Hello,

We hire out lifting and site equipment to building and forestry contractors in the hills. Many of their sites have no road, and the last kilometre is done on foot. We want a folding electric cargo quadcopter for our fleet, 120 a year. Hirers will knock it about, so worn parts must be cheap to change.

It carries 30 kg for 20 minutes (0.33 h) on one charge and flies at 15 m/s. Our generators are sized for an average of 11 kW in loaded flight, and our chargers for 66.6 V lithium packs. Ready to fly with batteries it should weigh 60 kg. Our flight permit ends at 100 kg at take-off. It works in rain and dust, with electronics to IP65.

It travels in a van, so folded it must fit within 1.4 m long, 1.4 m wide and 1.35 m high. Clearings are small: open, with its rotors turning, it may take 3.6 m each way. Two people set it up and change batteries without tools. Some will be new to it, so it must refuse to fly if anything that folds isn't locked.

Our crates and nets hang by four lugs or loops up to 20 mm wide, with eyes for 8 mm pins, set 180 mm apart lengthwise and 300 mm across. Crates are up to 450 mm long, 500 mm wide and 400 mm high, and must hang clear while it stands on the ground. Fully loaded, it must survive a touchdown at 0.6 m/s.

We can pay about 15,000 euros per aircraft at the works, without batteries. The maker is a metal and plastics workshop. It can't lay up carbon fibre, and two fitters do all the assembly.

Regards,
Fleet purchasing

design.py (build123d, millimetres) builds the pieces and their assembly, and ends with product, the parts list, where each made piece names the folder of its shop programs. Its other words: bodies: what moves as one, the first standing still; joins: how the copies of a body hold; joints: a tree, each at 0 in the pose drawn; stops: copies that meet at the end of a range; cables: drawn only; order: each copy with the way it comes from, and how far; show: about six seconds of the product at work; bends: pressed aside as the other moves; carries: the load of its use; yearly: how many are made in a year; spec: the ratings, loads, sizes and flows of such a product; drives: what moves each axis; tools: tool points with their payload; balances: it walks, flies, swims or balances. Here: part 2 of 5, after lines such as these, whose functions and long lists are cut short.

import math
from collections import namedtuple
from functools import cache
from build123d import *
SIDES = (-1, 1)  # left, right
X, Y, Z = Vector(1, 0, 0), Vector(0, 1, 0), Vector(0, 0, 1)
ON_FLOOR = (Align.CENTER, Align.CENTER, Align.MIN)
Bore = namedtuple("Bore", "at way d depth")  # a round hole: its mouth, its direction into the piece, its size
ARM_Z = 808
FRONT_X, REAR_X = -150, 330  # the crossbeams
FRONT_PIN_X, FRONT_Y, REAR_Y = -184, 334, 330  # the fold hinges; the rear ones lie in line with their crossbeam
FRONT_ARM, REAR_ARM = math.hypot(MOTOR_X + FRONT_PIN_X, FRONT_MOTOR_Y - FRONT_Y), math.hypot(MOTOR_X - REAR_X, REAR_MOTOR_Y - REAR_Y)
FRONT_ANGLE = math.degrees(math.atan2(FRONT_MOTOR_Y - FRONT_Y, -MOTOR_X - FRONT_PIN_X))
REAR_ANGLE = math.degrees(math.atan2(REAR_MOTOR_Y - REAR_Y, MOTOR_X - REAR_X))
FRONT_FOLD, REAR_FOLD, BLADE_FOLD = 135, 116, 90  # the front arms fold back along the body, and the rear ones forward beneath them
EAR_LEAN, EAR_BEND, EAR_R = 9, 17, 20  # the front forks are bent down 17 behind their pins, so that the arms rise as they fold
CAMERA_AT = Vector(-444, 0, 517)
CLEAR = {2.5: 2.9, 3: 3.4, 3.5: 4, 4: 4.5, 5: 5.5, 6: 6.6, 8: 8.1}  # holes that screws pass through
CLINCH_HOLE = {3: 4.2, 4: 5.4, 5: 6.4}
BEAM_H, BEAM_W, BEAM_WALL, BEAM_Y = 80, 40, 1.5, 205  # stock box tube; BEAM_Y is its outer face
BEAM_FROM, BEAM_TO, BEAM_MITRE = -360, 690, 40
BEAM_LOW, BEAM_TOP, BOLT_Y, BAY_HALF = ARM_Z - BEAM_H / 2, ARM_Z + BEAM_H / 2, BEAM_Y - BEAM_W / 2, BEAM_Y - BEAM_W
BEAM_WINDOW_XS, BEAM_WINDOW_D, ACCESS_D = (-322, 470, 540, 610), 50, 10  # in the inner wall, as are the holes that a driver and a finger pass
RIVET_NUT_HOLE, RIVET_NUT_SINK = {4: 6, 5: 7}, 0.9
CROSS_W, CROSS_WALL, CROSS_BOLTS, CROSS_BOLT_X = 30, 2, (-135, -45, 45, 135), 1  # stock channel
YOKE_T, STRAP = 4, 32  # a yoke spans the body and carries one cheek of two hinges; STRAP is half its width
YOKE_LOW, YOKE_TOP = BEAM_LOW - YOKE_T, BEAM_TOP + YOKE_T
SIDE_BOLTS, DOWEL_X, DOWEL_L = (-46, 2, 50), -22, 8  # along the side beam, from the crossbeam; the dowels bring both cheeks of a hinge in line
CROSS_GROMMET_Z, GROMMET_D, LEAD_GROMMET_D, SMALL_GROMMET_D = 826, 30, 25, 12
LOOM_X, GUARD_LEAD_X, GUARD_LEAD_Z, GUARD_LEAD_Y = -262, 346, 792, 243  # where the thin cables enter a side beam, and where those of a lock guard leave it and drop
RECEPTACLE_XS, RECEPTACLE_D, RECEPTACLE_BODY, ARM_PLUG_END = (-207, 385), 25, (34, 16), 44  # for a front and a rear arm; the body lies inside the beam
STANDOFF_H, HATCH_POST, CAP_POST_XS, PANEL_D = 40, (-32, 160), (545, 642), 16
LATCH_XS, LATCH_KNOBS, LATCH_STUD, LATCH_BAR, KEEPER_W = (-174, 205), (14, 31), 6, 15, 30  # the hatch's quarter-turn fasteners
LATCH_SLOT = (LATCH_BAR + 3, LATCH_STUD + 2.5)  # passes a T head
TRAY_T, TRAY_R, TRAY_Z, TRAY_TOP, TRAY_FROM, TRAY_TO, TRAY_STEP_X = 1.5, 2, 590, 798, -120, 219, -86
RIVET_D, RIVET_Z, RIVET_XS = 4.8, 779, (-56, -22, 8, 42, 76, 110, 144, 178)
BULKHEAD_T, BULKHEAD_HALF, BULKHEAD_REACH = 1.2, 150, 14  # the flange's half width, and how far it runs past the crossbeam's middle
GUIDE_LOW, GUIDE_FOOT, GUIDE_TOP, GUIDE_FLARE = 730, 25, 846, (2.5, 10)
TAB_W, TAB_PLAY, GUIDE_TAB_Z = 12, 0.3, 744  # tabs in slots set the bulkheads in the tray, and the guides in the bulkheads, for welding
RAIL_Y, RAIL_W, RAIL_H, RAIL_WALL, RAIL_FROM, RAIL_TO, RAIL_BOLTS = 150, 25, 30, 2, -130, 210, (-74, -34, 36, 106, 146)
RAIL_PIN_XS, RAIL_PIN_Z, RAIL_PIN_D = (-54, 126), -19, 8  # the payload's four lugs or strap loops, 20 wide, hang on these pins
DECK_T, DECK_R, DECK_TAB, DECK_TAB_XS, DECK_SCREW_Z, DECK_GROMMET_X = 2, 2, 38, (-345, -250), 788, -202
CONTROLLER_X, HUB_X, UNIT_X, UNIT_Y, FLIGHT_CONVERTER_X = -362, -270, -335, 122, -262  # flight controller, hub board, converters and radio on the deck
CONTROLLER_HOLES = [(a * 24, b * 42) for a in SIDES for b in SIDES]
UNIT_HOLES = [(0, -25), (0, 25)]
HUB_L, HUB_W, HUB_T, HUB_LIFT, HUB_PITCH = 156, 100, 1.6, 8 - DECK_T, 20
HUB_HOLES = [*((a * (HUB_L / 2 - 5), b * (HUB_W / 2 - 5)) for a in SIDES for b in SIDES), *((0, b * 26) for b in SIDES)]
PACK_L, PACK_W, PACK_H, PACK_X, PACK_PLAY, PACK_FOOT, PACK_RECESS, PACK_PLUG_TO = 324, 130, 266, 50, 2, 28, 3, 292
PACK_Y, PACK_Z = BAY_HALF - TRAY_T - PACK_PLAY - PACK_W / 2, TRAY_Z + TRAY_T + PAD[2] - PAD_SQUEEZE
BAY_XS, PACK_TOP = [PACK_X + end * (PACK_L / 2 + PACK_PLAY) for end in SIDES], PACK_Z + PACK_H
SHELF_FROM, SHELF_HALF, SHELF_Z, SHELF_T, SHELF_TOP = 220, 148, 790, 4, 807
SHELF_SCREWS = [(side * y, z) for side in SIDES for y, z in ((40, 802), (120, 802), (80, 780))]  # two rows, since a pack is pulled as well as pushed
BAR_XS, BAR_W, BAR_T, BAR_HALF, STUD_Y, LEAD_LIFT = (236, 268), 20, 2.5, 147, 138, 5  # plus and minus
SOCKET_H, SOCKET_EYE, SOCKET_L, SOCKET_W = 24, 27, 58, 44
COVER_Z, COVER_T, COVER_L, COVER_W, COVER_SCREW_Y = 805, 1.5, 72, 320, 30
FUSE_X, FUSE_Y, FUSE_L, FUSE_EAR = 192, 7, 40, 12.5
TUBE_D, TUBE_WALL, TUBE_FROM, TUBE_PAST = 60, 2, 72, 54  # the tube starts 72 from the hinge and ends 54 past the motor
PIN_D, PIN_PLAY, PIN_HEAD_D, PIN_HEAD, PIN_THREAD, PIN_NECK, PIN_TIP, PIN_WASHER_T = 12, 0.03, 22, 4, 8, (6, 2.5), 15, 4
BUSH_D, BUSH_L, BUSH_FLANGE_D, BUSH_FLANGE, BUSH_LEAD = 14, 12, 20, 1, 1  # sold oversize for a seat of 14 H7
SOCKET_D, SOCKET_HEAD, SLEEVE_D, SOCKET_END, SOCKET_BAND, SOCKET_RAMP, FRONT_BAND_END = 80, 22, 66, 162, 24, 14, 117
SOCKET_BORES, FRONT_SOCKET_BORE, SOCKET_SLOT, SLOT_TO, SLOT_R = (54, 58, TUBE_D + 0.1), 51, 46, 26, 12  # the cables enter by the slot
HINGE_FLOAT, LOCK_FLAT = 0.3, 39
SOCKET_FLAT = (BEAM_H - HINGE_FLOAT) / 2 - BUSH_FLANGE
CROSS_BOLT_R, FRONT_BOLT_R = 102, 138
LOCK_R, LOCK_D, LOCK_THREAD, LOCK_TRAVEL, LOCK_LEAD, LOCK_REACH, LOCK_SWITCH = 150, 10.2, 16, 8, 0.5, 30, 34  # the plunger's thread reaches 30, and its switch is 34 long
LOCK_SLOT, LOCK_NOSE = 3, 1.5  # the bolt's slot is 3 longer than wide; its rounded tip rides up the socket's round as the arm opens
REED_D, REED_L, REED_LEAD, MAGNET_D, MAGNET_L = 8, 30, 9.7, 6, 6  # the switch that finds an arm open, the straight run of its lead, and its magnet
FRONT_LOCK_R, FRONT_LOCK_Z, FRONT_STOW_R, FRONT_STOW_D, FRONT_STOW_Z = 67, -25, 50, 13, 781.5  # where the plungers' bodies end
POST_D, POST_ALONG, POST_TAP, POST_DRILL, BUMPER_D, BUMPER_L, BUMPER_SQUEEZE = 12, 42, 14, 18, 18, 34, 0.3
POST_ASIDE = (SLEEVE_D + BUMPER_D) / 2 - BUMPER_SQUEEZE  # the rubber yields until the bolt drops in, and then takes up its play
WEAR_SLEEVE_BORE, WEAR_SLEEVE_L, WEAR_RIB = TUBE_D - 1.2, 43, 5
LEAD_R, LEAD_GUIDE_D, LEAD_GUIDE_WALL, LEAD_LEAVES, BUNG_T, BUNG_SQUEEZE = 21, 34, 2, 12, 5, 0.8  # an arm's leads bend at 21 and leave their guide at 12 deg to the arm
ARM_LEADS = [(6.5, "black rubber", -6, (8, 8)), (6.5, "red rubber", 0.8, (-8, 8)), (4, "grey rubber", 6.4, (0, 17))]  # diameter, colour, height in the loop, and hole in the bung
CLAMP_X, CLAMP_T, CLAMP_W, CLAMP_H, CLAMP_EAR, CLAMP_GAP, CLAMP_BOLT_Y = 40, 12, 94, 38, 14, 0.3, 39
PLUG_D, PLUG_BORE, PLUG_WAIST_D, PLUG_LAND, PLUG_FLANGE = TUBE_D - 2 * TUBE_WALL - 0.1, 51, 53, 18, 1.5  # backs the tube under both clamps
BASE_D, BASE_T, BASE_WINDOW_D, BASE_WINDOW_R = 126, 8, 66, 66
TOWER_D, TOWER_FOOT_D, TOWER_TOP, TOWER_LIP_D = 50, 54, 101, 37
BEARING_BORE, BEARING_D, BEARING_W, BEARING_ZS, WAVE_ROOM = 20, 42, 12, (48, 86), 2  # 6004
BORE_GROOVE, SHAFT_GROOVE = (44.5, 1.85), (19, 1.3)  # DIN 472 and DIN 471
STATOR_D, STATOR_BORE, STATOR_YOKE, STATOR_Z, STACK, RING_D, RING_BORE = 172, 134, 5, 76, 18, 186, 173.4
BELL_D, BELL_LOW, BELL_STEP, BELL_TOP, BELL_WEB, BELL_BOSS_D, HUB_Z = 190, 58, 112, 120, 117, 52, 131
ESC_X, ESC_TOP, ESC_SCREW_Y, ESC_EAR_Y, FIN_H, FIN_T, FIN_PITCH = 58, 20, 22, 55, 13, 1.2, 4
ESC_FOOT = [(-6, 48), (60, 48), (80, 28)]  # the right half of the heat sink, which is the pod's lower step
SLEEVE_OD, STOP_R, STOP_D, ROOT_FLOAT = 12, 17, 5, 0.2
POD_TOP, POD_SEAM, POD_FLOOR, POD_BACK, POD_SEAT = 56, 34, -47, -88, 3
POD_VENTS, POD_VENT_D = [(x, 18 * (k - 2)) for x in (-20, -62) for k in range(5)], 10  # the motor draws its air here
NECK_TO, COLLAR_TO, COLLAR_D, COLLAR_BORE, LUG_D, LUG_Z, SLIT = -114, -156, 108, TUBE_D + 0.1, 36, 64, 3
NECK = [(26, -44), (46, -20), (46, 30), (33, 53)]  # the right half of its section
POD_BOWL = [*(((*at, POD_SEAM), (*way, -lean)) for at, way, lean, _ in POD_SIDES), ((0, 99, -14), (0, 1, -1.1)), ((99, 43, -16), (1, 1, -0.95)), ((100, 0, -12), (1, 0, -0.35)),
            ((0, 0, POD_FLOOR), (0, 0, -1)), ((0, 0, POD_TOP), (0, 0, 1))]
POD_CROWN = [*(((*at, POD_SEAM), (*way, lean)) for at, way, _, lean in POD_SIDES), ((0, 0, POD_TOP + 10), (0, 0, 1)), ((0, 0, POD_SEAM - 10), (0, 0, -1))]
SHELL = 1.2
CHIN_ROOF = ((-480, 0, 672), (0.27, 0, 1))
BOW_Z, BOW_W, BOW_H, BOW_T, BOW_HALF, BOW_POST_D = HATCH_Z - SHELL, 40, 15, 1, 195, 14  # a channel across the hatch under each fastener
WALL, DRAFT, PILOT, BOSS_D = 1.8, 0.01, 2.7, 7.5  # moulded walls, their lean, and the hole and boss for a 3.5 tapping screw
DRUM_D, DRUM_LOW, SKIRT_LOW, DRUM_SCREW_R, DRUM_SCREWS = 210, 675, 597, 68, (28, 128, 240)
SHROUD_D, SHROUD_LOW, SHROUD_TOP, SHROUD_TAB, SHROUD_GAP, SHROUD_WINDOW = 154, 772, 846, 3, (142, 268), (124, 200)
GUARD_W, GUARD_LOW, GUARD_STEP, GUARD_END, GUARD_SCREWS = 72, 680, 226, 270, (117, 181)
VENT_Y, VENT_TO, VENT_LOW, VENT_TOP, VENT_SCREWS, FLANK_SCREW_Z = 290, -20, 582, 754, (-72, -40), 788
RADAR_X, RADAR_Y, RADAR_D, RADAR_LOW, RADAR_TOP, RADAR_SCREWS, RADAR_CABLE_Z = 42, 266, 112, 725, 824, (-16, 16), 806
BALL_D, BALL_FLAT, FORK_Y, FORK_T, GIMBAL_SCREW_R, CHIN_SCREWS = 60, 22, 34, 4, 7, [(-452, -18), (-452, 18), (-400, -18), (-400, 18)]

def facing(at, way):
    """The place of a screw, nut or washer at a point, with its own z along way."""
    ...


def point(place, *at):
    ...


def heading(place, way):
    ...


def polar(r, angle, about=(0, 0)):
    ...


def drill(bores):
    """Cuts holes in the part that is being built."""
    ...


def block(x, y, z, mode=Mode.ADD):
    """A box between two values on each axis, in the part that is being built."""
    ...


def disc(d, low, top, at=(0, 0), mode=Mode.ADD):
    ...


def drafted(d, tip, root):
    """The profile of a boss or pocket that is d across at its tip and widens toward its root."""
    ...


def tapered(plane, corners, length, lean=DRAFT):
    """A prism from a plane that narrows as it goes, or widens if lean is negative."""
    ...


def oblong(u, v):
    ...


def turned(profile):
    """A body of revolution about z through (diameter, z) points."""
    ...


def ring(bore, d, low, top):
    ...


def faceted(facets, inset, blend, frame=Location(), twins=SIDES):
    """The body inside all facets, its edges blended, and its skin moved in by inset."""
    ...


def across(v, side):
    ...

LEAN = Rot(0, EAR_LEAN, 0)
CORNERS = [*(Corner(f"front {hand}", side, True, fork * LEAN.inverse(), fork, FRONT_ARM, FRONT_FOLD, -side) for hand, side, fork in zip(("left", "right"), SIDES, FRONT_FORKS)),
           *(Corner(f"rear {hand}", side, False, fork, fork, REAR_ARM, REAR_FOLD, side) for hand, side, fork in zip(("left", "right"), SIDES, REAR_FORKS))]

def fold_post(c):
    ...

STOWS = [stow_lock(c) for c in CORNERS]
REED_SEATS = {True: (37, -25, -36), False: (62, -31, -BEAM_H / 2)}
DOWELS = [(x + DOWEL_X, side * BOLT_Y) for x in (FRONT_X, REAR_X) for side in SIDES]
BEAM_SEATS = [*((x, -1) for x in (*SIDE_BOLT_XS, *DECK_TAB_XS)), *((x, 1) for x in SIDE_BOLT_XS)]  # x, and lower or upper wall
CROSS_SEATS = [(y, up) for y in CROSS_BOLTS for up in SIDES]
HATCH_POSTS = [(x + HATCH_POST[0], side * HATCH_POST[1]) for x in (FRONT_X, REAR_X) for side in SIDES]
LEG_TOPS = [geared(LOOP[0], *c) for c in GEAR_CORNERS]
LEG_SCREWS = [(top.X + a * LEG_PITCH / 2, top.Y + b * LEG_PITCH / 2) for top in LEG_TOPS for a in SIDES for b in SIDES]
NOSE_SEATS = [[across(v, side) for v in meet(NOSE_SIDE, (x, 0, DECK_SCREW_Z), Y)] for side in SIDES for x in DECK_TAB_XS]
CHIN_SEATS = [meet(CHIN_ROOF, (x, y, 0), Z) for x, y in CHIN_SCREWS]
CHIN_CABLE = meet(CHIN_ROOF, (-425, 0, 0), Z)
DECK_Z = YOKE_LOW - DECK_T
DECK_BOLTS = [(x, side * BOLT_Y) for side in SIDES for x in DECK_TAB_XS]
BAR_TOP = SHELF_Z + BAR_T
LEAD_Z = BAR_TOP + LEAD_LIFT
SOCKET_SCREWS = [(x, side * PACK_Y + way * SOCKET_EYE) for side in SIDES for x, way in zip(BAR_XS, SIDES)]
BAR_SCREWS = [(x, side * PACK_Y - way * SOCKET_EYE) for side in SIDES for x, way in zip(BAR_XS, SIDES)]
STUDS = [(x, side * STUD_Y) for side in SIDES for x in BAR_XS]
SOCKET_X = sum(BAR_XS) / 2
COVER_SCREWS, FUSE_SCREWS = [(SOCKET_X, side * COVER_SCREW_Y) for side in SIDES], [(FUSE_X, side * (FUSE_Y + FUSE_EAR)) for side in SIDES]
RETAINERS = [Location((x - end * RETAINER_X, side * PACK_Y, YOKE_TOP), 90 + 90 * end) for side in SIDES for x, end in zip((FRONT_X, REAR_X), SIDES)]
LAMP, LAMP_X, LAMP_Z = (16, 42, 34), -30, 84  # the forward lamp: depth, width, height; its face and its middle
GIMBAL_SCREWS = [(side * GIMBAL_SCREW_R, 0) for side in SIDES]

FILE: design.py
@cache
def make_camera_bracket():
    """Built about the tilt axis."""
    roof = lambda inset: Plane(Vector(CHIN_ROOF[0]) - CAMERA_AT - CHIN_CABLE[1] * inset, z_dir=CHIN_ROOF[1])
    with BuildPart() as bracket:
        with BuildSketch(Plane.XZ):
            Polygon((-14, 44), (52, 44), (52, 170), (-30, 170), (-30, 140), (-14, 110), align=None)
        extrude(amount=29, both=True)
        block((LAMP_X - 6, 0), (-26, 26), (LAMP_Z - 22, LAMP_Z + 22))  # the lamp's hood
        chamfer(bracket.edges().filter_by(Axis.X).filter_by_position(Axis.X, LAMP_X - 6, -14).filter_by(lambda e: abs(e.center().Z - LAMP_Z) < 23), 3)
        with BuildSketch(Plane.XY.offset(38)):
            with Locations((16, 0)):
                RectangleRounded(76, 2 * (FORK_Y + FORK_T), 6)
        extrude(amount=7)
        for side in SIDES:
            with BuildSketch(Plane.XZ.offset(-side * (FORK_Y + FORK_T / 2))):
                Circle(17)
                Polygon((-15, 0), (15, 0), (18, 39), (-10, 39), align=None)
            extrude(amount=FORK_T / 2, both=True)
            add(facing((0, side * (FORK_Y + FORK_T), 0), Y * side) * ring(22, 28, -1, 2))  # the rim round the pivot
        add(Solid.make_cylinder(4, 44, Plane((-20, -22, 46), z_dir=Y)))  # the bead under the lamp
        add(Solid.make_cylinder(8, FORK_Y - BALL_FLAT - 0.5, Plane((0, -FORK_Y, 0), z_dir=Y)))
        split(bisect_by=roof(0), keep=Keep.BOTTOM)
        with BuildPart(mode=Mode.SUBTRACT):  # its hollow, about the screws' pads
            with BuildSketch(Plane.XZ):
                Polygon((-12, 41), (50, 41), (50, 180), (-28, 180), (-28, 141), (-12, 111), align=None)
            extrude(amount=27, both=True)
            for at, _ in CHIN_SEATS:
                x, y, z = at - CAMERA_AT
                block((x - 8, x + 6), (y - math.copysign(4.5, y), 2 * y), (z - 15, z + 5), Mode.SUBTRACT)
        block((LAMP_X - 7, LAMP_X + LAMP[0]), (-LAMP[1] / 2 - 0.1, LAMP[1] / 2 + 0.1), (LAMP_Z - LAMP[2] / 2 - 0.1, LAMP_Z + LAMP[2] / 2 + 0.1), Mode.SUBTRACT)
        drill([*(Bore(at - CAMERA_AT, -out, PILOT, 13) for at, out in CHIN_SEATS), Bore((LAMP_X, 0, LAMP_Z), X, 8, 30), Bore((40, 0, 37), Z, 12, 10), Bore((22, FORK_Y - 13, 37), Z, 6, 10),
               *(Bore((x, FORK_Y, z), Y, CLEAR[2.5], FORK_T) for x, z in GIMBAL_SCREWS), CAMERA_PIVOT])
    return bracket.part


CAMERA_PIVOT = Bore((0, -FORK_Y - FORK_T, 0), Y, STOP_D, FORK_Y + FORK_T - BALL_FLAT)
LENS_D, CAMERA_CUBE = 20, 24


@cache
def make_camera_ball():
    with BuildPart() as ball:
        Sphere(BALL_D / 2, rotation=(90, 0, 0))
        block((-26, 40), (-BALL_FLAT, BALL_FLAT), (-40, 40), Mode.INTERSECT)
        block((-14, 40), (-CAMERA_CUBE / 2 - 0.1, CAMERA_CUBE / 2 + 0.1), (-CAMERA_CUBE / 2 - 0.1, CAMERA_CUBE / 2 + 0.1), Mode.SUBTRACT)
        block((10, 40), (-3, 3), (-40, 0), Mode.SUBTRACT)  # the lead's way when it looks down
        for side in SIDES:  # grooves between the ball and its cheeks
            add(Plane((0, side * 13, 0), z_dir=Y * side) * ring(50, 70, 0, 2), mode=Mode.SUBTRACT)
        drill([Bore((-30, 0, 0), X, LENS_D + 0.4, 20), Bore((0, -BALL_FLAT, 0), Y, STOP_D + 0.5, 6),
               *(b for x, z in GIMBAL_SCREWS for b in (Bore((x, BALL_FLAT, z), -Y, CLEAR[2.5], 3), Bore((x, BALL_FLAT - 3, z), -Y, 5.4, 2 * BALL_FLAT)))])
    return ball.part


@cache
def pod_body(inset):
    return faceted(POD_BOWL, inset, 4)


def heat_sink_plan(margin=0):
    with BuildSketch() as plan:
        Polygon(*ESC_FOOT[::-1], *((x, -y) for x, y in ESC_FOOT), align=None)
        fillet(plan.vertices(), 4)
        if margin:
            offset(amount=margin)
    return plan.sketch


@cache
def pod_slot():
    """The tube's way through the pod's back."""
    half = TUBE_D / 2 + 0.5
    with BuildPart() as slot:
        with BuildSketch(Plane.YZ.offset(POD_BACK - 1)):
            Circle(half)
            Polygon((-half, 0), (half, 0), (half + 1, 70), (-half - 1, 70), align=None)
        extrude(amount=6)
    return slot.part


@cache
def make_pod_guard():
    """The controller's heat sink stands out through its floor."""
    with BuildPart() as guard:
        add(pod_body(0))
        add([pod_body(WALL), pod_slot()], mode=Mode.SUBTRACT)
        split(bisect_by=Plane.XY.offset(POD_SEAM), keep=Keep.BOTTOM)
        add(Pos(-CLAMP_X, 0) * turned(drafted(12, -CLAMP_H, POD_FLOOR + 1)))
        add(Pos(-CLAMP_X, 0) * turned(drafted(8.5, -CLAMP_H - POD_SEAT, POD_FLOOR - 1)), mode=Mode.SUBTRACT)
        extrude(Pos(0, 0, POD_FLOOR) * heat_sink_plan(0.5), amount=WALL, dir=Z, mode=Mode.SUBTRACT)
        drill([Bore((-CLAMP_X, 0, -CLAMP_H), -Z, CLEAR[4], POD_SEAT), *(Bore((CLAMP_X, side * ESC_EAR_Y, POD_FLOOR), Z, CLEAR[4], WALL) for side in SIDES),
               *(Bore((x, y, POD_FLOOR), Z, POD_VENT_D, WALL) for x, y in POD_VENTS)])
    return guard.part


@cache
def make_pod_bezel():
    """The pod's shoulder, bonded onto the guard."""
    with BuildPart() as bezel:
        add(faceted(POD_CROWN, 0, 4))
        add([faceted(POD_CROWN, WALL, 4), pod_slot()], mode=Mode.SUBTRACT)
        block((-150, 150), (-150, 150), (POD_SEAM, POD_TOP), Mode.INTERSECT)
    return bezel.part


COLLAR_L, COLLAR_CHEEK = NECK_TO - COLLAR_TO, SLIT / 2 + 3
COLLAR_SCREW = Vector((NECK_TO + COLLAR_TO) / 2, COLLAR_CHEEK + DRAFT * (COLLAR_L / 2 + 4), LUG_Z + 2)
COLLAR_HOLES = [*(Bore(across(COLLAR_SCREW + Y * 14, side), Y * -side, 12, 7) for side in SIDES), Bore(COLLAR_SCREW + Y, -Y, CLEAR[4], 2 * COLLAR_CHEEK + 2)]


def inboard(x):
    """A plane across the arm that looks toward the hinge; its u is -y and its v is z."""
    return Plane((x, 0, 0), x_dir=-Y, z_dir=-X)


@cache
def collar_hollow():
    """The bore, the slit, the neck's room and the lug's two pockets: all open toward the motor."""
    section = [*((y - 1.6, z - math.copysign(1.6, z)) for y, z in NECK), *((1.6 - y, z - math.copysign(1.6, z)) for y, z in NECK[::-1])]
    with BuildPart() as hollow:
        add(Pos(0, 0, LUG_Z) * Plane.YZ.location * turned(drafted(LUG_D - 5, COLLAR_TO - 1, NECK_TO + 1)))
        add(tapered(inboard(NECK_TO + 2), oblong((-COLLAR_CHEEK, COLLAR_CHEEK), (0, 100)), COLLAR_L + 6, -DRAFT), mode=Mode.SUBTRACT)
        add(tapered(inboard(NECK_TO + 2), oblong((-30, 30), (0, NECK[-1][1] + 1)), COLLAR_L + 6, -DRAFT), mode=Mode.SUBTRACT)
        add(tapered(inboard(POD_BACK), section, POD_BACK - NECK_TO))
        add(Plane.YZ * turned([(0, COLLAR_TO), (TUBE_D - 2, COLLAR_TO), (TUBE_D - 0.5, NECK_TO + 1), (0, NECK_TO + 1)]))
        add(tapered(inboard(POD_BACK), oblong((-SLIT / 2 - 0.5, SLIT / 2 + 0.5), (0, 90)), POD_BACK - COLLAR_TO + 6))
    return hollow.part


@cache
def collar_moulding():
    """The pod's neck and its slit collar."""
    lean, floor = 2 * DRAFT * COLLAR_L, NECK_TO - WALL
    with BuildPart() as collar:
        add(Plane.YZ * turned(drafted(COLLAR_D - lean, COLLAR_TO, NECK_TO)))
        add(Pos(0, 0, LUG_Z) * Plane.YZ.location * turned([(0, COLLAR_TO - 4.5), (10, COLLAR_TO - 4.5), (12, COLLAR_TO - 3), (LUG_D - 5, COLLAR_TO - 3), *drafted(LUG_D - lean, COLLAR_TO, NECK_TO)[1:]]))
        add(Plane.YZ * turned([(TUBE_D + 6.5, floor), (COLLAR_D - 6, floor), (COLLAR_D - 6 + 2 * lean, COLLAR_TO - 4), (TUBE_D + 6.5 - 2 * lean, COLLAR_TO - 4)]), mode=Mode.SUBTRACT)
        add(tapered(inboard(NECK_TO), oblong((-COLLAR_CHEEK, COLLAR_CHEEK), (TUBE_D / 2 + 1, COLLAR_D / 2)), COLLAR_L))
        add(tapered(Plane.YZ.offset(floor), [*((y + 0.3, z) for y, z in NECK), *((-y - 0.3, z) for y, z in NECK[::-1])], POD_BACK - floor))
        add(collar_hollow(), mode=Mode.SUBTRACT)
    return collar.part


@cache
def make_pod_collar():
    with BuildPart() as collar:
        add(collar_moulding())
        drill([*COLLAR_HOLES, Bore((COLLAR_TO, 0, 0), X, COLLAR_BORE, COLLAR_L)])
    return collar.part


@cache
def make_wear_sleeve():
    """The rubber band that guards a front tube at its socket's mouth."""
    bore, d, length = WEAR_SLEEVE_BORE, TUBE_D + 4, WEAR_SLEEVE_L
    with BuildPart() as sleeve:
        add(turned([(bore, 0), (d + 2, 0), (d + 2, 8), (d, 10), (d, length - 14), (d + 3, length - 12), (d + 3, length - 1), (d + 1, length), (bore, length)]))
        for side in SIDES:  # a rib along each flank
            block((-WEAR_RIB / 2, WEAR_RIB / 2), (side * (d / 2 - 1), side * (d / 2 + 0.8)), (4, length - 4))
    return sleeve.part


# ---- Frame
FLANK_SCREW_XS = (*VENT_SCREWS, *(RADAR_X + along for along in RADAR_SCREWS))
LEAD_HOLES, SMALL_HOLES = [(LOOM_X, ARM_Z), *((x, LEAD_Z) for x in BAR_XS)], [(RADAR_X, RADAR_CABLE_Z), (GUARD_LEAD_X, GUARD_LEAD_Z)]  # x and z, in the inner and the outer wall


def side_beam_seats():
    """The countersunk holes for rivet nuts."""
    return [Bore((x, 0, up * BEAM_H / 2), Z * -up, RIVET_NUT_HOLE[d], BEAM_WALL) for x, up, d in (*((*seat, 5) for seat in BEAM_SEATS), *((x, 1, 4) for x in CAP_POST_XS))]


def side_beam_holes(side):
    wall = lambda face: lambda x, z, d: Bore((x, face * BEAM_W / 2, z - ARM_Z), Y * -face, d, BEAM_WALL)
    outer, inner = wall(side), wall(-side)
    return [*(outer(x, ARM_Z, RECEPTACLE_D + 0.5) for x in RECEPTACLE_XS), *(outer(x, FLANK_SCREW_Z, CLEAR[3.5]) for x in FLANK_SCREW_XS), *(outer(*at, SMALL_GROMMET_D) for at in SMALL_HOLES),
            *(inner(x, ARM_Z, BEAM_WINDOW_D) for x in (*RECEPTACLE_XS, *BEAM_WINDOW_XS)), *(inner(x, FLANK_SCREW_Z, ACCESS_D) for x in FLANK_SCREW_XS),
            *(inner(*at, LEAD_GROMMET_D) for at in LEAD_HOLES), *(inner(x, RIVET_Z, RIVET_D + 0.1) for x in RIVET_XS),
            *(Bore((x, 0, up * BEAM_H / 2), Z * -up, STOP_D, BEAM_WALL) for x, _ in DOWELS[::2] for up in SIDES)]


def countersink(d, depth):
    """The 90 degree mouth of a hole, below z = 0."""
    return turned([(0, -depth), (d, -depth), (d + 2 * depth, 0), (0, 0)])


def side_beam(side):
    with BuildPart() as beam:
        with BuildSketch(Plane.YZ.offset(BEAM_FROM - BEAM_H)):
            Rectangle(BEAM_W, BEAM_H)
            Rectangle(BEAM_W - 2 * BEAM_WALL, BEAM_H - 2 * BEAM_WALL, mode=Mode.SUBTRACT)
        extrude(amount=BEAM_TO - BEAM_FROM + 2 * BEAM_H)
        for x, end in zip((BEAM_FROM, BEAM_TO), SIDES):
            split(bisect_by=Plane((x, 0, 0), z_dir=(end, 0, math.tan(math.radians(BEAM_MITRE)))), keep=Keep.BOTTOM)
        drill([*side_beam_holes(side), *side_beam_seats()])
        add([facing(seat.at, -seat.way) * countersink(seat.d, RIVET_NUT_SINK) for seat in side_beam_seats()], mode=Mode.SUBTRACT)
    return beam.part


@cache
def make_left_side_beam():
    return side_beam(-1)


@cache
def make_right_side_beam():
    return side_beam(1)


CROSSBEAM_HOLES = [*(Bore((y, CROSS_BOLT_X + CROSS_W / 2, up * BEAM_H / 2), Z * -up, CLINCH_HOLE[5], CROSS_WALL + 2) for y, up in CROSS_SEATS),
                   *(Bore((y, 0, z - ARM_Z), Y, CLEAR[3.5], CROSS_WALL + 2) for y, z in SHELF_SCREWS), *(Bore((y, 0, CROSS_GROMMET_Z - ARM_Z), Y, GROMMET_D, CROSS_WALL + 2) for y in (-80, 0, 80))]


@cache
def make_crossbeam():
    with BuildPart() as beam:
        block((-BAY_HALF, BAY_HALF), (0, CROSS_W), (-BEAM_H / 2, BEAM_H / 2))
        block((-BAY_HALF, BAY_HALF), (CROSS_WALL, CROSS_W), (CROSS_WALL - BEAM_H / 2, BEAM_H / 2 - CROSS_WALL), Mode.SUBTRACT)
        drill(CROSSBEAM_HOLES)
    return beam.part


EAR = Location((FRONT_PIN_X - FRONT_X, FRONT_Y, 0), FRONT_ANGLE)  # the right front pin in the flat yoke, x along the arm
EAR_ALLOWANCE = math.radians(EAR_LEAN) * (EAR_R + YOKE_T / 2)


def ear_setbacks(upper):
    """How far a yoke's corner lies ahead of the fork's, and how far before that corner its bend starts."""
    return [length * math.tan(math.radians(EAR_LEAN / 2)) for length in ((BEAM_H + YOKE_T) / 2 * (1 if upper else -1), EAR_R + YOKE_T / 2)]


def on_ear(upper, *spots):
    """Places about the pin, in the flat plate."""
    ahead, before = ear_setbacks(upper)
    return [tuple(point(EAR, along + 2 * (ahead - before) + EAR_ALLOWANCE, aside, 0))[:2] for along, aside in spots]


YOKE_EARS = {  # the right half's outline, from the strap's rear edge round the hinge to its front edge
    (True, True): [(STRAP, 164), (62, 171), (62, 200), (24, 298), (2, 312), *on_ear(True, (-28, -22), (14, -22), (27, -4), (27, 24), (53, 32), (53, 52), (0, 62), (-32, 62)), (-58, 171), (-STRAP, 125)],
    (True, False): [(STRAP, 164), (62, 171), (62, 200), (41, 290), *on_ear(False, (-50, -48), (-42, -55), (-4, -55), (FRONT_LOCK_R + 17, -14), (FRONT_LOCK_R + 17, 14), (53, 52), (-2, 62), (-30, 62)), (-58, 171), (-STRAP, 125)],
    (False, True): [(STRAP, 125), (62, 171), (62, 330), (-62, 330), (-58, 171), (-STRAP, 125)],
    (False, False): [(STRAP, 125), (62, 171), (128, 208), (128, 290), (62, 350), (-62, 330), (-58, 171), (-STRAP, 125)]}
YOKE_WINDOWS = {  # x, y and diameter
    (True, True): [(-2, 242, 60)], (True, False): [(2, 248, 44)],
    (False, True): [(0, 240, 64), *((*polar(46, a, (0, REAR_Y)), 42) for a in (56, 118, 180))],
    (False, False): [(GUARD_LEAD_X - REAR_X, GUARD_LEAD_Y, 50), (LEG_TOPS[3].X - REAR_X, LEG_TOPS[3].Y, 48), (*polar(44, 100, (0, REAR_Y)), 42), (-33, 228, 28)]}
ROOT_WINDOW, STRAP_WINDOW, MIDDLE_WINDOW = (2, 160, 28), (66, 28), (66, 22)  # in every yoke


def yoke_holes(front, upper):
    """(x, y, diameter, how) on the right half of the flat plate; how is cut, drilled, reamed or tapped."""
    x0, k = (FRONT_X, 1) if front else (REAR_X, 3)
    c, flat = CORNERS[k], lambda place: (place.position.X - x0, place.position.Y)
    about_pin = lambda *spot: on_ear(upper, spot)[0] if front else flat(c.fork * Pos(*spot))
    holes = [(*about_pin(0, 0), PIN_D, "reamed"), *((x, BOLT_Y, CLEAR[5], "cut") for x in SIDE_BOLTS), *((CROSS_BOLT_X, y, CLEAR[5], "cut") for y in CROSS_BOLTS if y > 0),
             (*about_pin(POST_ALONG, -c.turn * POST_ASIDE), CLEAR[5], "cut"), (*flat(fold_post(c)), CLEAR[5], "cut"), (DOWEL_X, BOLT_Y, STOP_D, "drilled")]
    if upper:
        return holes + [(*HATCH_POST, 4, "tapped"), (*flat(RETAINERS[2 + (not front)]), 5, "tapped")]
    holes += [(*about_pin(FRONT_LOCK_R if front else LOCK_R, 0), LOCK_THREAD, "tapped"), (*flat(STOWS[k]), LOCK_THREAD, "tapped"), (*about_pin(REED_SEATS[front][0], 0), REED_D, "tapped"),
              *((x - x0, y, CLEAR[5], "drilled" if front else "cut") for x, y in LEG_SCREWS[4 * k:4 * k + 4])]
    if not front:
        holes += [*((*polar(DRUM_SCREW_R, a, (0, REAR_Y)), CLEAR[3.5], "cut") for a in DRUM_SCREWS), *((*about_pin(r, 0), 4, "tapped") for r in GUARD_SCREWS)]
    return holes


@cache
def yoke_blank(front, upper):
    latch_x = LATCH_XS[0] - FRONT_X if front else LATCH_XS[1] - REAR_X
    with BuildPart() as plate:
        with BuildSketch() as outline:
            Polygon((-STRAP, 0), (STRAP, 0), *YOKE_EARS[front, upper], align=None)
            fillet(outline.vertices().filter_by(lambda v: 0 < v.Y and (front or v.Y != REAR_Y)), 8)
            if not front:
                with Locations((0, REAR_Y)):
                    Circle(SHROUD_D / 2)
            if not front and not upper:  # the tongues that carry the two plungers
                for reach, angle in ((GUARD_SCREWS[1] - 8, REAR_ANGLE), (LOCK_R, REAR_ANGLE + REAR_FOLD)):
                    SlotArc(Edge.make_line((0, REAR_Y), polar(reach, angle, (0, REAR_Y))), 36)
            with Locations((0, 90)):  # lightening windows
                SlotOverall(*STRAP_WINDOW, rotation=90, mode=Mode.SUBTRACT)
            for x, y, d, *_ in (ROOT_WINDOW, *YOKE_WINDOWS[front, upper], *yoke_holes(front, upper)):
                with Locations((x, y)):
                    Circle(d / 2, mode=Mode.SUBTRACT)
            mirror(about=Plane.XZ)
            if upper:  # the keeper of a hatch latch
                SlotArc(Edge.make_line((0, 0), (latch_x, 0)), KEEPER_W)
                with Locations((latch_x, 0)):
                    SlotOverall(*LATCH_SLOT, rotation=90, mode=Mode.SUBTRACT)
            SlotOverall(*MIDDLE_WINDOW, rotation=90, mode=Mode.SUBTRACT)
        extrude(amount=YOKE_T)
    return plate.part


def ear_bend(upper):
    """Where the right ear's bend starts on the plate's underside, and the move that takes the flat ear to its place."""
    ahead, before = ear_setbacks(upper)
    start = EAR * Pos(ahead - before - EAR_BEND, 0, 0)
    return start, start * Pos(0, 0, -EAR_R) * LEAN * Pos(-EAR_ALLOWANCE, 0, EAR_R) * start.inverse()


def front_yoke(upper):
    start, move = ear_bend(upper)
    across_bend = lambda along: Plane(point(start, along, 0, 0), z_dir=heading(start, X))
    with BuildPart() as ear:
        add(yoke_blank(True, upper))
        split(bisect_by=across_bend(EAR_ALLOWANCE), keep=Keep.TOP)
    with BuildPart() as plate:
        add(yoke_blank(True, upper))
        split(bisect_by=Plane.XZ, keep=Keep.BOTTOM)
        split(bisect_by=across_bend(0), keep=Keep.BOTTOM)
        revolve(plate.faces().filter_by(across_bend(0)).sort_by(Axis.Y)[-1], Axis(point(start, 0, 0, -EAR_R), heading(start, Y)), EAR_LEAN)
        add(move * ear.part)
        mirror(about=Plane.XZ)
    return plate.part


@cache
def make_front_lower_yoke():
    return front_yoke(False)


@cache
def make_front_upper_yoke():
    return front_yoke(True)


@cache
def make_rear_lower_yoke():
    return yoke_blank(False, False)


@cache
def make_rear_upper_yoke():
    return yoke_blank(False, True)


def bent(plane, corners, t, r):
    """The section of a bent strip, from the corners of its middle line."""
    with BuildSketch(plane) as section:
        with BuildLine() as middle:
            FilletPolyline(corners, radius=r + t / 2)
        trace(middle.line, line_width=t)
    return section.sketch


TRAY_FLOOR_WINDOWS = [(x, y, 70) for x in (-38, 50, 138) for y in (-90, 0, 90)]  # x, y and diameter
TRAY_WALL_HOLES = [*((x, 668, 76) for x in (-52, 50, 152)), *((x, RIVET_Z, RIVET_D + 0.1) for x in RIVET_XS), *((x, FLANK_SCREW_Z, ACCESS_D) for x in FLANK_SCREW_XS)]  # x, z and diameter
TRAY_STEP_Z, TAB_SLOT = DECK_Z, (BULKHEAD_T + TAB_PLAY, TAB_W + TAB_PLAY)
TRAY_SLOTS = [(x + end * BULKHEAD_T / 2, side * PACK_Y) for x, end in zip(BAY_XS, SIDES) for side in SIDES]
GUIDE_Y, GUIDE_L = PACK_Y - PACK_W / 2 - PACK_PLAY - BULKHEAD_T / 2, BAY_XS[1] - BAY_XS[0]

@cache
def make_battery_tray():
    """Its walls are riveted flat to the side beams, and guide the packs."""
    t, wall = TRAY_T, BAY_HALF - TRAY_T / 2
    with BuildPart() as tray:
        section = [(-wall, TRAY_TOP), (-wall, TRAY_Z + t / 2), (wall, TRAY_Z + t / 2), (wall, TRAY_TOP)]
        extrude(bent(Plane.YZ.offset(TRAY_FROM), section, t, TRAY_R), amount=TRAY_TO - TRAY_FROM, dir=X)
        block((TRAY_FROM, TRAY_STEP_X), (-BEAM_Y, BEAM_Y), (TRAY_STEP_Z, TRAY_TOP), Mode.SUBTRACT)  # room for the front yoke
        with Locations(*((*at, TRAY_Z) for at in TRAY_SLOTS)):
            Box(*TAB_SLOT, t, align=ON_FLOOR, mode=Mode.SUBTRACT)
        drill([*(Bore((x, y, TRAY_Z), Z, d, t) for x, y, d in TRAY_FLOOR_WINDOWS), *(Bore((x, s * RAIL_Y, TRAY_Z), Z, CLEAR[5], t) for x in RAIL_BOLTS for s in SIDES),
               *(Bore((x, s * BAY_HALF, z), Y * -s, d, t) for x, z, d in TRAY_WALL_HOLES for s in SIDES)])
    return tray.part


Bulkhead = namedtuple("Bulkhead", "x way top bolts windows")  # its face toward the packs, the way that its flange points, the flange's top, its screws' x, and its windows
FRONT_BULKHEAD, REAR_BULKHEAD = Bulkhead(BAY_XS[0], -1, DECK_Z, FRONT_X + CROSS_BOLT_X, ()), Bulkhead(BAY_XS[1], 1, YOKE_LOW, REAR_X + CROSS_BOLT_X, (-108, -36, 36, 108))
BULKHEAD_WINDOWS, FLANGE_WINDOW_D = [(-98, 668, 76), (0, 660, 64), (98, 668, 76)], 52  # y, z and diameter


def bulkhead_outline(b):
    """The right half of the upright part, as y and z: it stands on a tab, fills the tray, and narrows to its flange."""
    side, low, shoulder = BAY_HALF - TRAY_T, TRAY_Z + TRAY_T, b.top - 8
    tab = [(PACK_Y + way * TAB_W / 2, z) for way in SIDES for z in (low, low - BULKHEAD_T)[::-way]]
    return [*tab, (side - TRAY_R, low), (side, low + TRAY_R), (side, shoulder), (BULKHEAD_HALF, shoulder)]


def bulkhead(b):
    t, middle, half = BULKHEAD_T, b.x + b.way * BULKHEAD_T / 2, bulkhead_outline(b)
    with BuildPart() as plate:
        angle = [(b.bolts + b.way * BULKHEAD_REACH, b.top - t / 2), (middle, b.top - t / 2), (middle, half[-1][1])]
        extrude(bent(Plane.XZ, angle, t, TRAY_R), amount=BULKHEAD_HALF, both=True)
        with BuildSketch(Plane.YZ.offset(middle)):
            Polygon(*half, *((-y, z) for y, z in half[::-1]), align=None)
            for y, z, d in BULKHEAD_WINDOWS:
                with Locations((y, z)):
                    Circle(d / 2, mode=Mode.SUBTRACT)
            with Locations(*((side * GUIDE_Y, GUIDE_TAB_Z) for side in SIDES)):
                Rectangle(*TAB_SLOT, mode=Mode.SUBTRACT)
        extrude(amount=t / 2, both=True)
        drill([*(Bore((b.bolts, y, b.top), -Z, CLEAR[6], t) for y in CROSS_BOLTS), *(Bore(((b.x + b.bolts) / 2, y, b.top), -Z, FLANGE_WINDOW_D, t) for y in b.windows)])
    return plate.part


@cache
def make_bulkhead():
    return bulkhead(FRONT_BULKHEAD)


@cache
def make_rear_bulkhead():
    return bulkhead(REAR_BULKHEAD)


GUIDE_SECTION = [(GUIDE_Y - GUIDE_FOOT, GUIDE_LOW), (GUIDE_Y, GUIDE_LOW), (GUIDE_Y, GUIDE_TOP - GUIDE_FLARE[1]), (GUIDE_Y - GUIDE_FLARE[0], GUIDE_TOP)]
GUIDE_WINDOWS, GUIDE_WINDOW_Z, GUIDE_WINDOW_D = (-114, -38, 38, 114), 780, 60


@cache
def make_pack_guide():
    """The inner wall of a pack's bay. Its flared edge leads the pack in, long before the contacts meet."""
    with BuildPart() as guide:
        extrude(bent(Plane.YZ, GUIDE_SECTION, BULKHEAD_T, TRAY_R), amount=GUIDE_L / 2, both=True)
        with Locations((0, GUIDE_Y, GUIDE_TAB_Z)):  # a tab at each end
            Box(GUIDE_L + 2 * BULKHEAD_T, BULKHEAD_T, TAB_W)
        drill([Bore((x, GUIDE_Y - 2, GUIDE_WINDOW_Z), Y, GUIDE_WINDOW_D, 4) for x in GUIDE_WINDOWS])
    return guide.part


DECK_TAB_PLANE = Plane(NOSE_SEATS[2][0] - NOSE_SEATS[2][1] * SHELL, x_dir=(NOSE_SEATS[3][0] - NOSE_SEATS[2][0]), z_dir=-NOSE_SEATS[2][1])  # the nose's inner face, on the right
DECK_TAB_SPAN = (-14, DECK_TAB_XS[1] - DECK_TAB_XS[0] + 14)
DECK_BEND = [point(DECK_TAB_PLANE.location, along, 0, DECK_T + DECK_R) for along in DECK_TAB_SPAN]  # where the right tab leaves the flat
DECK_OUTLINE = [(FRONT_X + 14, 150), (-215, 150), (DECK_BEND[1].X, 180), (DECK_BEND[1].X, DECK_BEND[1].Y), (DECK_BEND[0].X, DECK_BEND[0].Y), (DECK_BEND[0].X, 200), (-402, 70)]
DECK_HOLES = [*((FRONT_X + CROSS_BOLT_X, y, CLEAR[5]) for y in CROSS_BOLTS), *((CONTROLLER_X + x, y, CLEAR[3]) for x, y in CONTROLLER_HOLES),
              *((at + x, s * UNIT_Y + y, CLEAR[3]) for at, s in ((UNIT_X, -1), (UNIT_X, 1), (FLIGHT_CONVERTER_X, 1)) for x, y in UNIT_HOLES),
              *((HUB_X - y, x, CLINCH_HOLE[3]) for x, y in HUB_HOLES),
              *((*at, CLEAR[5]) for at in DECK_BOLTS), (DECK_GROMMET_X, 0, GROMMET_D), (CONTROLLER_X, 0, 50), (HUB_X, -UNIT_Y, 64),
              *((x, s * y, d) for s in SIDES for x, y, d in ((HUB_X, 38, 66), (-196, 52, 44), (-198, 108, 54), (UNIT_X, UNIT_Y, 32)))]


@cache
def make_avionics_deck():
    foot = Vector(DECK_BEND[0].X, DECK_BEND[0].Y, DECK_Z)
    with BuildPart() as deck:
        with BuildSketch(Plane.XY.offset(DECK_Z)):
            Polygon(*DECK_OUTLINE, *((x, -y) for x, y in DECK_OUTLINE[::-1]), align=None)
        extrude(amount=DECK_T, dir=Z)
        out = DECK_R + DECK_T / 2
        tab = extrude(bent(Plane(foot, x_dir=-DECK_TAB_PLANE.z_dir, z_dir=DECK_TAB_PLANE.x_dir), [(-2, DECK_T / 2), (out, DECK_T / 2), (out, DECK_TAB)], DECK_T, DECK_R),
                      amount=DECK_TAB_SPAN[1] - DECK_TAB_SPAN[0], dir=DECK_TAB_PLANE.x_dir, mode=Mode.PRIVATE)
        add([tab, tab.mirror(Plane.XZ)])
        drill([*(Bore((x, y, DECK_Z), Z, d, DECK_T) for x, y, d in DECK_HOLES), *(Bore(at, -way, CLINCH_HOLE[4], 6) for at, way in NOSE_SEATS)])
    return deck.part


RAIL_BEVEL, RAIL_CHEEK = 14, 8  # its ends are cut back below the bends


def rail_cheek():
    """What is cut from each side wall, as x and z."""
    with BuildSketch() as cuts:
        with Locations(*((x, RAIL_PIN_Z) for x in RAIL_PIN_XS)):
            Circle(RAIL_PIN_D / 2 + 0.15)
        for x, end in zip((RAIL_FROM, RAIL_TO), SIDES):
            Polygon(*[(x, -RAIL_CHEEK), (x - end * RAIL_BEVEL, -RAIL_H), (x, -RAIL_H)][::end], align=None)
    return cuts.sketch


@cache
def make_payload_rail():
    """A fork for two of the payload's lugs. Each hangs on a ball lock pin, in closed holes through both walls."""
    t, wall = RAIL_WALL, (RAIL_W - RAIL_WALL) / 2
    with BuildPart() as rail:
        extrude(bent(Plane.YZ.offset(RAIL_FROM), [(-wall, -RAIL_H), (-wall, -t / 2), (wall, -t / 2), (wall, -RAIL_H)], t, TRAY_R), amount=RAIL_TO - RAIL_FROM, dir=X)
        extrude(Plane.XZ * rail_cheek(), amount=RAIL_W, both=True, mode=Mode.SUBTRACT)
        drill([Bore((x, 0, 0), -Z, CLEAR[5], t) for x in RAIL_BOLTS])
    return rail.part


BOW_POST_HOLES = [(side * HATCH_POST[1], LATCH_XS[0] - HATCH_POSTS[0][0]) for side in SIDES]  # the front standoffs reach through to the hatch


@cache
def make_hatch_bow():
    """Bonded under the hatch's roof on both sides of the spine. A fastener's housing bears on its middle, and so holds the hatch's sides down against the wind."""
    t, wall = BOW_T, (BOW_W - BOW_T) / 2
    with BuildPart() as bow:
        extrude(bent(Plane.YZ, [(-wall, -BOW_H), (-wall, -t / 2), (wall, -t / 2), (wall, -BOW_H)], t, t), amount=BOW_HALF, both=True)
        with BuildSketch():
            SlotOverall(*LATCH_SLOT)
            with Locations(*BOW_POST_HOLES):
                Circle(BOW_POST_D / 2)
        extrude(amount=-t, mode=Mode.SUBTRACT)
    return bow.part


@cache
def make_socket_shelf():
    """Carries the bus bars. The terminals' nuts lie in pockets and bear on the copper, so that no joint is clamped through nylon."""
    back, under = REAR_X - CROSS_W / 2, SHELF_Z - SHELF_T
    with BuildPart() as shelf:
        block((SHELF_FROM, back), (-SHELF_HALF, SHELF_HALF), (under, SHELF_Z))
        block((back - 3, back), (-SHELF_HALF, SHELF_HALF), (BEAM_LOW + 2, SHELF_TOP))
        block((SOCKET_X - 3, SOCKET_X + 3), (-SHELF_HALF, SHELF_HALF), (SHELF_Z, BAR_TOP))  # keeps the bars apart
        for end in SIDES:  # rims under the cover
            block((SOCKET_X + end * (SOCKET_L / 2 + 0.5), SOCKET_X + end * (SOCKET_X - SHELF_FROM)), (-SHELF_HALF, SHELF_HALF), (SHELF_Z, COVER_Z))
        block((SHELF_FROM, SHELF_FROM + 3), (-22, 22), (SHELF_Z + 6, COVER_Z), Mode.SUBTRACT)  # the converters' leads
        block((FUSE_X - FUSE_L / 2, SHELF_FROM), (-25, 25), (under, SHELF_Z))
        for y in (-105, -20, 20, 105):
            with BuildSketch(Plane.XZ.offset(-y)):
                Polygon((SHELF_FROM + 4, SHELF_Z - 1), (back - 1, BEAM_LOW + 2), (back - 1, SHELF_Z - 1), align=None)
            extrude(amount=1.5, both=True)
        for y, z in SHELF_SCREWS:
            block((back - 13, back), (y - 5, y + 5), (min(z - 5, SHELF_Z), max(z + 5, SHELF_Z)))
        for at in (*BAR_SCREWS, *FUSE_SCREWS):
            disc(BOSS_D + 1, SHELF_Z - 11, SHELF_Z, at)
        for at in COVER_SCREWS:
            disc(BOSS_D + 1, SHELF_Z, COVER_Z, at)
        with BuildSketch(Plane.XY.offset(under)):
            with Locations(*SOCKET_SCREWS, *STUDS):
                RegularPolygon(FLATS[5] / 2 + 0.2, 6, major_radius=False)
        extrude(amount=SHELF_T, mode=Mode.SUBTRACT)
        drill([*(Bore((back, y, z), -X, PILOT, 13) for y, z in SHELF_SCREWS), *(Bore((*at, SHELF_Z), -Z, PILOT, 11) for at in (*BAR_SCREWS, *FUSE_SCREWS)), *(Bore((*at, COVER_Z), -Z, PILOT, 14) for at in COVER_SCREWS)])
    return shelf.part


@cache
def make_bus_bar():
    with BuildPart() as bar:
        with BuildSketch():
            RectangleRounded(BAR_W, 2 * BAR_HALF, 3)
            for spots, d in (((*SOCKET_SCREWS, *STUDS), CLEAR[5]), (BAR_SCREWS, CLEAR[4])):
                with Locations(*((0, y) for x, y in spots if x == BAR_XS[0])):
                    Circle(d / 2, mode=Mode.SUBTRACT)
        extrude(amount=BAR_T)
    return bar.part


@cache
def make_terminal_cover():
    """Keeps fingers and tools off the bus bars while the hatch is open."""
    with BuildPart() as cover:
        with BuildSketch():
            RectangleRounded(COVER_L, COVER_W, 5)
            with GridLocations(1, 2 * PACK_Y, 1, 2):
                RectangleRounded(SOCKET_L + 2, SOCKET_W + 2, 1, mode=Mode.SUBTRACT)
            with GridLocations(1, 2 * COVER_SCREW_Y, 1, 2):
                Circle(CLEAR[4] / 2, mode=Mode.SUBTRACT)
        extrude(amount=COVER_T)
    return cover.part


@cache
def make_hub_board():
    with BuildPart() as board:
        with BuildSketch():
            Rectangle(HUB_L, HUB_W)
            with Locations(*HUB_HOLES):
                Circle(1.6, mode=Mode.SUBTRACT)
        extrude(amount=HUB_T)
    return board.part


# ---- Fold hinge: profiles are (diameter, place along the axis)
def socket_outside(front):
    band_end, head = FRONT_BAND_END if front else SOCKET_END, SOCKET_HEAD - 4
    mouth = [(SOCKET_D, band_end), (SLEEVE_D, band_end + SOCKET_RAMP), (SLEEVE_D, SOCKET_END)] if front else [(SOCKET_D, SOCKET_END - 2), (SOCKET_D - 4, SOCKET_END)]
    band_start = band_end - SOCKET_BAND / (1 + front)
    return [(SOCKET_D - 4, -SOCKET_HEAD), (SOCKET_D, 2 - SOCKET_HEAD), (SOCKET_D, head), (SLEEVE_D, head + SOCKET_RAMP), (SLEEVE_D, band_start - SOCKET_RAMP), (SOCKET_D, band_start), *mouth]


def socket_inside(front):
    """From the tube's end to the slot. The front one has a thicker wall, for its two locks."""
    neck = [(FRONT_SOCKET_BORE, TUBE_FROM), (FRONT_SOCKET_BORE, 30), (SOCKET_BORES[0], 23)] if front else [(SOCKET_BORES[1], TUBE_FROM), (SOCKET_BORES[1], 26), (SOCKET_BORES[0], 19)]
    return [(SOCKET_BORES[2] + 2, SOCKET_END), (SOCKET_BORES[2], SOCKET_END - 1), (SOCKET_BORES[2], TUBE_FROM), *neck]


SOCKET_MOUTH = [(SOCKET_BORES[0], 1.5 - SOCKET_HEAD), (SOCKET_BORES[0] + 3, -SOCKET_HEAD)]
FLAT_TO, FLAT_R = 36, 25  # how far the flats about the pin reach along the arm
# The lock's slot: its place from the pin, its mouth and its floor. It runs along the arm, so that only its flanks meet the bolt, and is deeper than the bolt reaches; the front one goes through.
LOCK_SEATS = {False: (LOCK_R, -LOCK_FLAT, LOCK_TRAVEL - BEAM_H / 2 + 0.7), True: (FRONT_LOCK_R, FRONT_LOCK_R * math.tan(math.radians(EAR_LEAN)) - SLEEVE_D / 2, -12)}
STOW_HOLE = (-SLEEVE_D / 2, -14)  # from and to, along the pin; the bolt enters it at a slant


def cross_hole(front):
    return Bore((FRONT_BOLT_R if front else CROSS_BOLT_R, -SLEEVE_D / 2, 0), Y, 5.1, SLEEVE_D)


def socket_slot():
    with BuildSketch() as slot:
        with Locations((SLOT_TO, 0)):
            RectangleRounded(SLOT_TO + SOCKET_HEAD + 2 * SLOT_R, SOCKET_SLOT, SLOT_R, align=(Align.MAX, Align.CENTER))
    return slot.sketch


def arm_socket(front):
    """Built about the hinge, the arm along +x."""
    fork, (lock, mouth, floor) = LEAN if front else Location(), LOCK_SEATS[front]
    with BuildPart() as seats:  # what is milled square to the pin
        for up in SIDES:
            block((-FLAT_TO, FLAT_TO), (-FLAT_R, FLAT_R), (up * SOCKET_FLAT, up * 50))
            add(facing((0, 0, up * SOCKET_FLAT), Z * up) * countersink(BUSH_D, BUSH_LEAD))
        disc(BUSH_D, -SOCKET_D / 2, SOCKET_D / 2)
        with BuildSketch(Plane.XY.offset(mouth + LOCK_LEAD)) as slot:
            with Locations((lock, 0)):
                SlotCenterToCenter(LOCK_SLOT, LOCK_D)
        extrude(amount=floor - mouth - LOCK_LEAD)
        extrude(slot.sketch, amount=3 + LOCK_LEAD, dir=-Z, taper=-45)
        disc(MAGNET_D + 0.1, -SOCKET_D / 2, REED_SEATS[front][1], (REED_SEATS[front][0], 0))
        if front:
            disc(FRONT_STOW_D, *STOW_HOLE, (FRONT_STOW_R, 0))
        else:
            block((110, 170), (-FLAT_R, FLAT_R), (-LOCK_FLAT, -50))
    with BuildPart() as socket:
        add(Plane.YZ * turned(socket_outside(front) + socket_inside(front) + SOCKET_MOUTH))
        add(fork * seats.part, mode=Mode.SUBTRACT)
        extrude(Plane.XZ * socket_slot(), amount=SOCKET_D, both=True, mode=Mode.SUBTRACT)
        drill([cross_hole(front)])
    return socket.part


@cache
def make_front_arm_socket():
    return arm_socket(True)


@cache
def make_arm_socket():
    return arm_socket(False)


PIN_GRIP, PIN_RELIEF = BEAM_H + 2 * YOKE_T + 0.2, (11.4, 1.1)  # the nut and its washer bear on the pin's shoulder at 12 N m, and don't squeeze the fork
PIN_PROFILE = [(PIN_HEAD_D - 1, -PIN_HEAD), (PIN_HEAD_D, 0.5 - PIN_HEAD), (PIN_HEAD_D, 0), (PIN_RELIEF[0], 0), PIN_RELIEF, (PIN_D - PIN_PLAY, PIN_RELIEF[1]), (PIN_D - PIN_PLAY, PIN_GRIP - 0.4), (PIN_D - PIN_PLAY - 0.8, PIN_GRIP),
               (PIN_NECK[0], PIN_GRIP), (PIN_NECK[0], PIN_GRIP + PIN_NECK[1]), (PIN_THREAD, PIN_GRIP + PIN_NECK[1]), (PIN_THREAD, PIN_GRIP + PIN_TIP - 1), (PIN_THREAD - 2, PIN_GRIP + PIN_TIP)]
PIN_FLATS = 19


@cache
def make_hinge_pin():
    with BuildPart() as pin:
        add(turned([(0, -PIN_HEAD), *PIN_PROFILE, (0, PIN_GRIP + PIN_TIP)]))
        for side in SIDES:  # spanner flats
            block((-15, 15), (side * PIN_FLATS / 2, side * 15), (-PIN_HEAD, 0), Mode.SUBTRACT)
    return pin.part


@cache
def make_stop_post():
    with BuildPart() as post:
        Cylinder(POST_D / 2, BEAM_H, align=ON_FLOOR)
        chamfer(post.edges().filter_by(GeomType.CIRCLE), 0.5)
        drill([Bore((0, 0, z), way, d, depth) for z, way in ((0, Z), (BEAM_H, -Z)) for d, depth in ((5, POST_TAP), (4.2, POST_DRILL))])
    return post.part


@cache
def make_lead_guide():
    """Stands round the hinge pin, bonded in the socket's bore, and keeps the leads to their bend radius."""
    with BuildPart() as guide:
        add(ring(LEAD_GUIDE_D - 2 * LEAD_GUIDE_WALL, LEAD_GUIDE_D, -SOCKET_D / 2, SOCKET_D / 2))
        Cylinder(SOCKET_BORES[0] / 2 - 0.1, SOCKET_D, rotation=(0, 90, 0), mode=Mode.INTERSECT)
    return guide.part


@cache
def make_lead_bung():
    """Squeezed in the tube, it grips the leads; it lies against the cross bolt, so that no pull reaches the controller."""
    with BuildPart() as bung:
        with BuildSketch():
            Circle((TUBE_D + BUNG_SQUEEZE) / 2 - TUBE_WALL)
            for d, *_, at in ARM_LEADS:
                with Locations(at):
                    Circle(d / 2, mode=Mode.SUBTRACT)
        extrude(amount=BUNG_T)
    return bung.part


BUNG_XS = {front: cross_hole(front).at[0] + 2.5 for front in (True, False)}


def arm_tube(front):
    """Roll-wrapped carbon tube, cut and drilled by its supplier."""
    length = FRONT_ARM if front else REAR_ARM
    with BuildPart() as tube:
        add(Plane.YZ * ring(TUBE_D - 2 * TUBE_WALL, TUBE_D, TUBE_FROM, length + TUBE_PAST))
        drill([cross_hole(front), Bore((length - CLAMP_X, 0, -TUBE_D / 2), Z, 4.1, 5)])
    return tube.part


# ---- Drive
PLUG_LANDS = (-CLAMP_X - PLUG_LAND / 2, -CLAMP_X + PLUG_LAND / 2, CLAMP_X - PLUG_LAND / 2)
PLUG_OUTSIDE = [(PLUG_D - 1, PLUG_LANDS[0]), (PLUG_D, PLUG_LANDS[0] + 0.5), (PLUG_D, PLUG_LANDS[1]), (PLUG_WAIST_D, PLUG_LANDS[1]), (PLUG_WAIST_D, PLUG_LANDS[2]), (PLUG_D, PLUG_LANDS[2]),
                (PLUG_D, TUBE_PAST), (TUBE_D - 1, TUBE_PAST), (TUBE_D - 1, TUBE_PAST + PLUG_FLANGE)]
PLUG_GROOVE = 5  # room for the locating screw's tip


@cache
def make_tube_plug():
    """Bonded into the tube's end, it takes the clamps' squeeze off the carbon."""
    with BuildPart() as plug:
        add(turned([(PLUG_BORE, PLUG_LANDS[0]), *PLUG_OUTSIDE, (PLUG_BORE, TUBE_PAST + PLUG_FLANGE)]))
        add(ring(PLUG_WAIST_D, TUBE_D, -CLAMP_X - PLUG_GROOVE / 2, -CLAMP_X + PLUG_GROOVE / 2), mode=Mode.SUBTRACT)
    return plug.part


CLAMP_TAPS = [Bore((0, CLAMP_H, 0), -Y, 4, 11), *(Bore((side * ESC_SCREW_Y, CLAMP_H, 0), -Y, 4, 9) for side in SIDES)]
CLAMP_WAIST, CLAMP_CORNER = CLAMP_BOLT_Y - 8, 3


def clamp_holes(height):
    return [Bore((side * CLAMP_BOLT_Y, height, 0), -Y, CLEAR[6], height + 2) for side in SIDES]


def clamp_half(outline, ear, taps=()):
    with BuildPart() as clamp:
        with BuildSketch() as plan:
            Polygon((CLAMP_W / 2, CLAMP_GAP / 2), *outline, *((-x, y) for x, y in outline[::-1]), (-CLAMP_W / 2, CLAMP_GAP / 2), align=None)
            chamfer(plan.vertices().filter_by(lambda v: abs(v.X) > CLAMP_BOLT_Y), 1.5)
            Circle(TUBE_D / 2, mode=Mode.SUBTRACT)
        extrude(amount=CLAMP_T / 2, both=True)
        drill([*clamp_holes(ear), *taps])
    return clamp.part


@cache
def make_tube_clamp():
    """The upper half of a clamp; its bolts also hold the motor."""
    return clamp_half([(CLAMP_W / 2, CLAMP_H)], CLAMP_H)


@cache
def make_lower_clamp():
    """It also carries the controller or the guard."""
    with BuildPart() as clamp:
        add(clamp_half([(CLAMP_W / 2, CLAMP_EAR), (CLAMP_WAIST, CLAMP_EAR), (CLAMP_WAIST, CLAMP_H - 8), (CLAMP_WAIST - 5, CLAMP_H)], CLAMP_EAR, CLAMP_TAPS))
        fillet(clamp.edges().filter_by(Axis.Z).filter_by(lambda e: abs(abs(e.center().X) - CLAMP_WAIST) + abs(e.center().Y - CLAMP_EAR) < 0.01), CLAMP_CORNER)
    return clamp.part


BEARING_TOP, CLIP_TOP = BEARING_ZS[1] + BEARING_W, BEARING_ZS[0] - WAVE_ROOM
BEARING_SEAT, JOURNAL_D, JOURNAL_RELIEF = BEARING_D + 0.02, BEARING_BORE + 0.01, BEARING_BORE - 0.1  # H7 and k5: only the inner rings are pressed
BASE_OUTSIDE = [(BASE_D, CLAMP_H), (BASE_D, CLAMP_H + BASE_T), (TOWER_FOOT_D + 6, CLAMP_H + BASE_T), (TOWER_FOOT_D, CLAMP_H + BASE_T + 3),
                (TOWER_FOOT_D, STATOR_Z), (TOWER_D - 0.06, STATOR_Z), (TOWER_D - 0.06, TOWER_TOP - 1), (TOWER_D - 2, TOWER_TOP)]
BASE_INSIDE = [(TOWER_LIP_D, TOWER_TOP), (TOWER_LIP_D, BEARING_TOP), (BEARING_SEAT, BEARING_TOP), (BEARING_SEAT, CLAMP_H + 1), (BEARING_D + 2, CLAMP_H)]
BASE_TAPS = [(a * CLAMP_X, b * CLAMP_BOLT_Y) for a in SIDES for b in SIDES]


@cache
def make_motor_base():
    with BuildPart() as base:
        add(turned(BASE_OUTSIDE + BASE_INSIDE))
        disc(BORE_GROOVE[0], CLIP_TOP - BORE_GROOVE[1], CLIP_TOP, mode=Mode.SUBTRACT)
        with PolarLocations(BASE_WINDOW_R, 4):
            Cylinder(BASE_WINDOW_D / 2, 200, mode=Mode.SUBTRACT)
        drill([Bore((*at, CLAMP_H), Z, 6, BASE_T) for at in BASE_TAPS])
    return base.part


RING_TOP = STATOR_Z + STACK + 1
BELL_SKIRT = [(BELL_D - 1.6, BELL_LOW), (BELL_D - 1, BELL_LOW + 0.3), (BELL_D - 1, BELL_LOW + 3), (BELL_D, BELL_LOW + 3.5)]
BELL_LID = [(BELL_D, BELL_STEP - 1), (BELL_D - 2, BELL_STEP), (BELL_D - 7, BELL_STEP), (BELL_D - 7, BELL_TOP - 2), (BELL_D - 11, BELL_TOP), (BELL_BOSS_D + 6, BELL_TOP), (BELL_BOSS_D, BELL_TOP + 3), (BELL_BOSS_D, HUB_Z)]
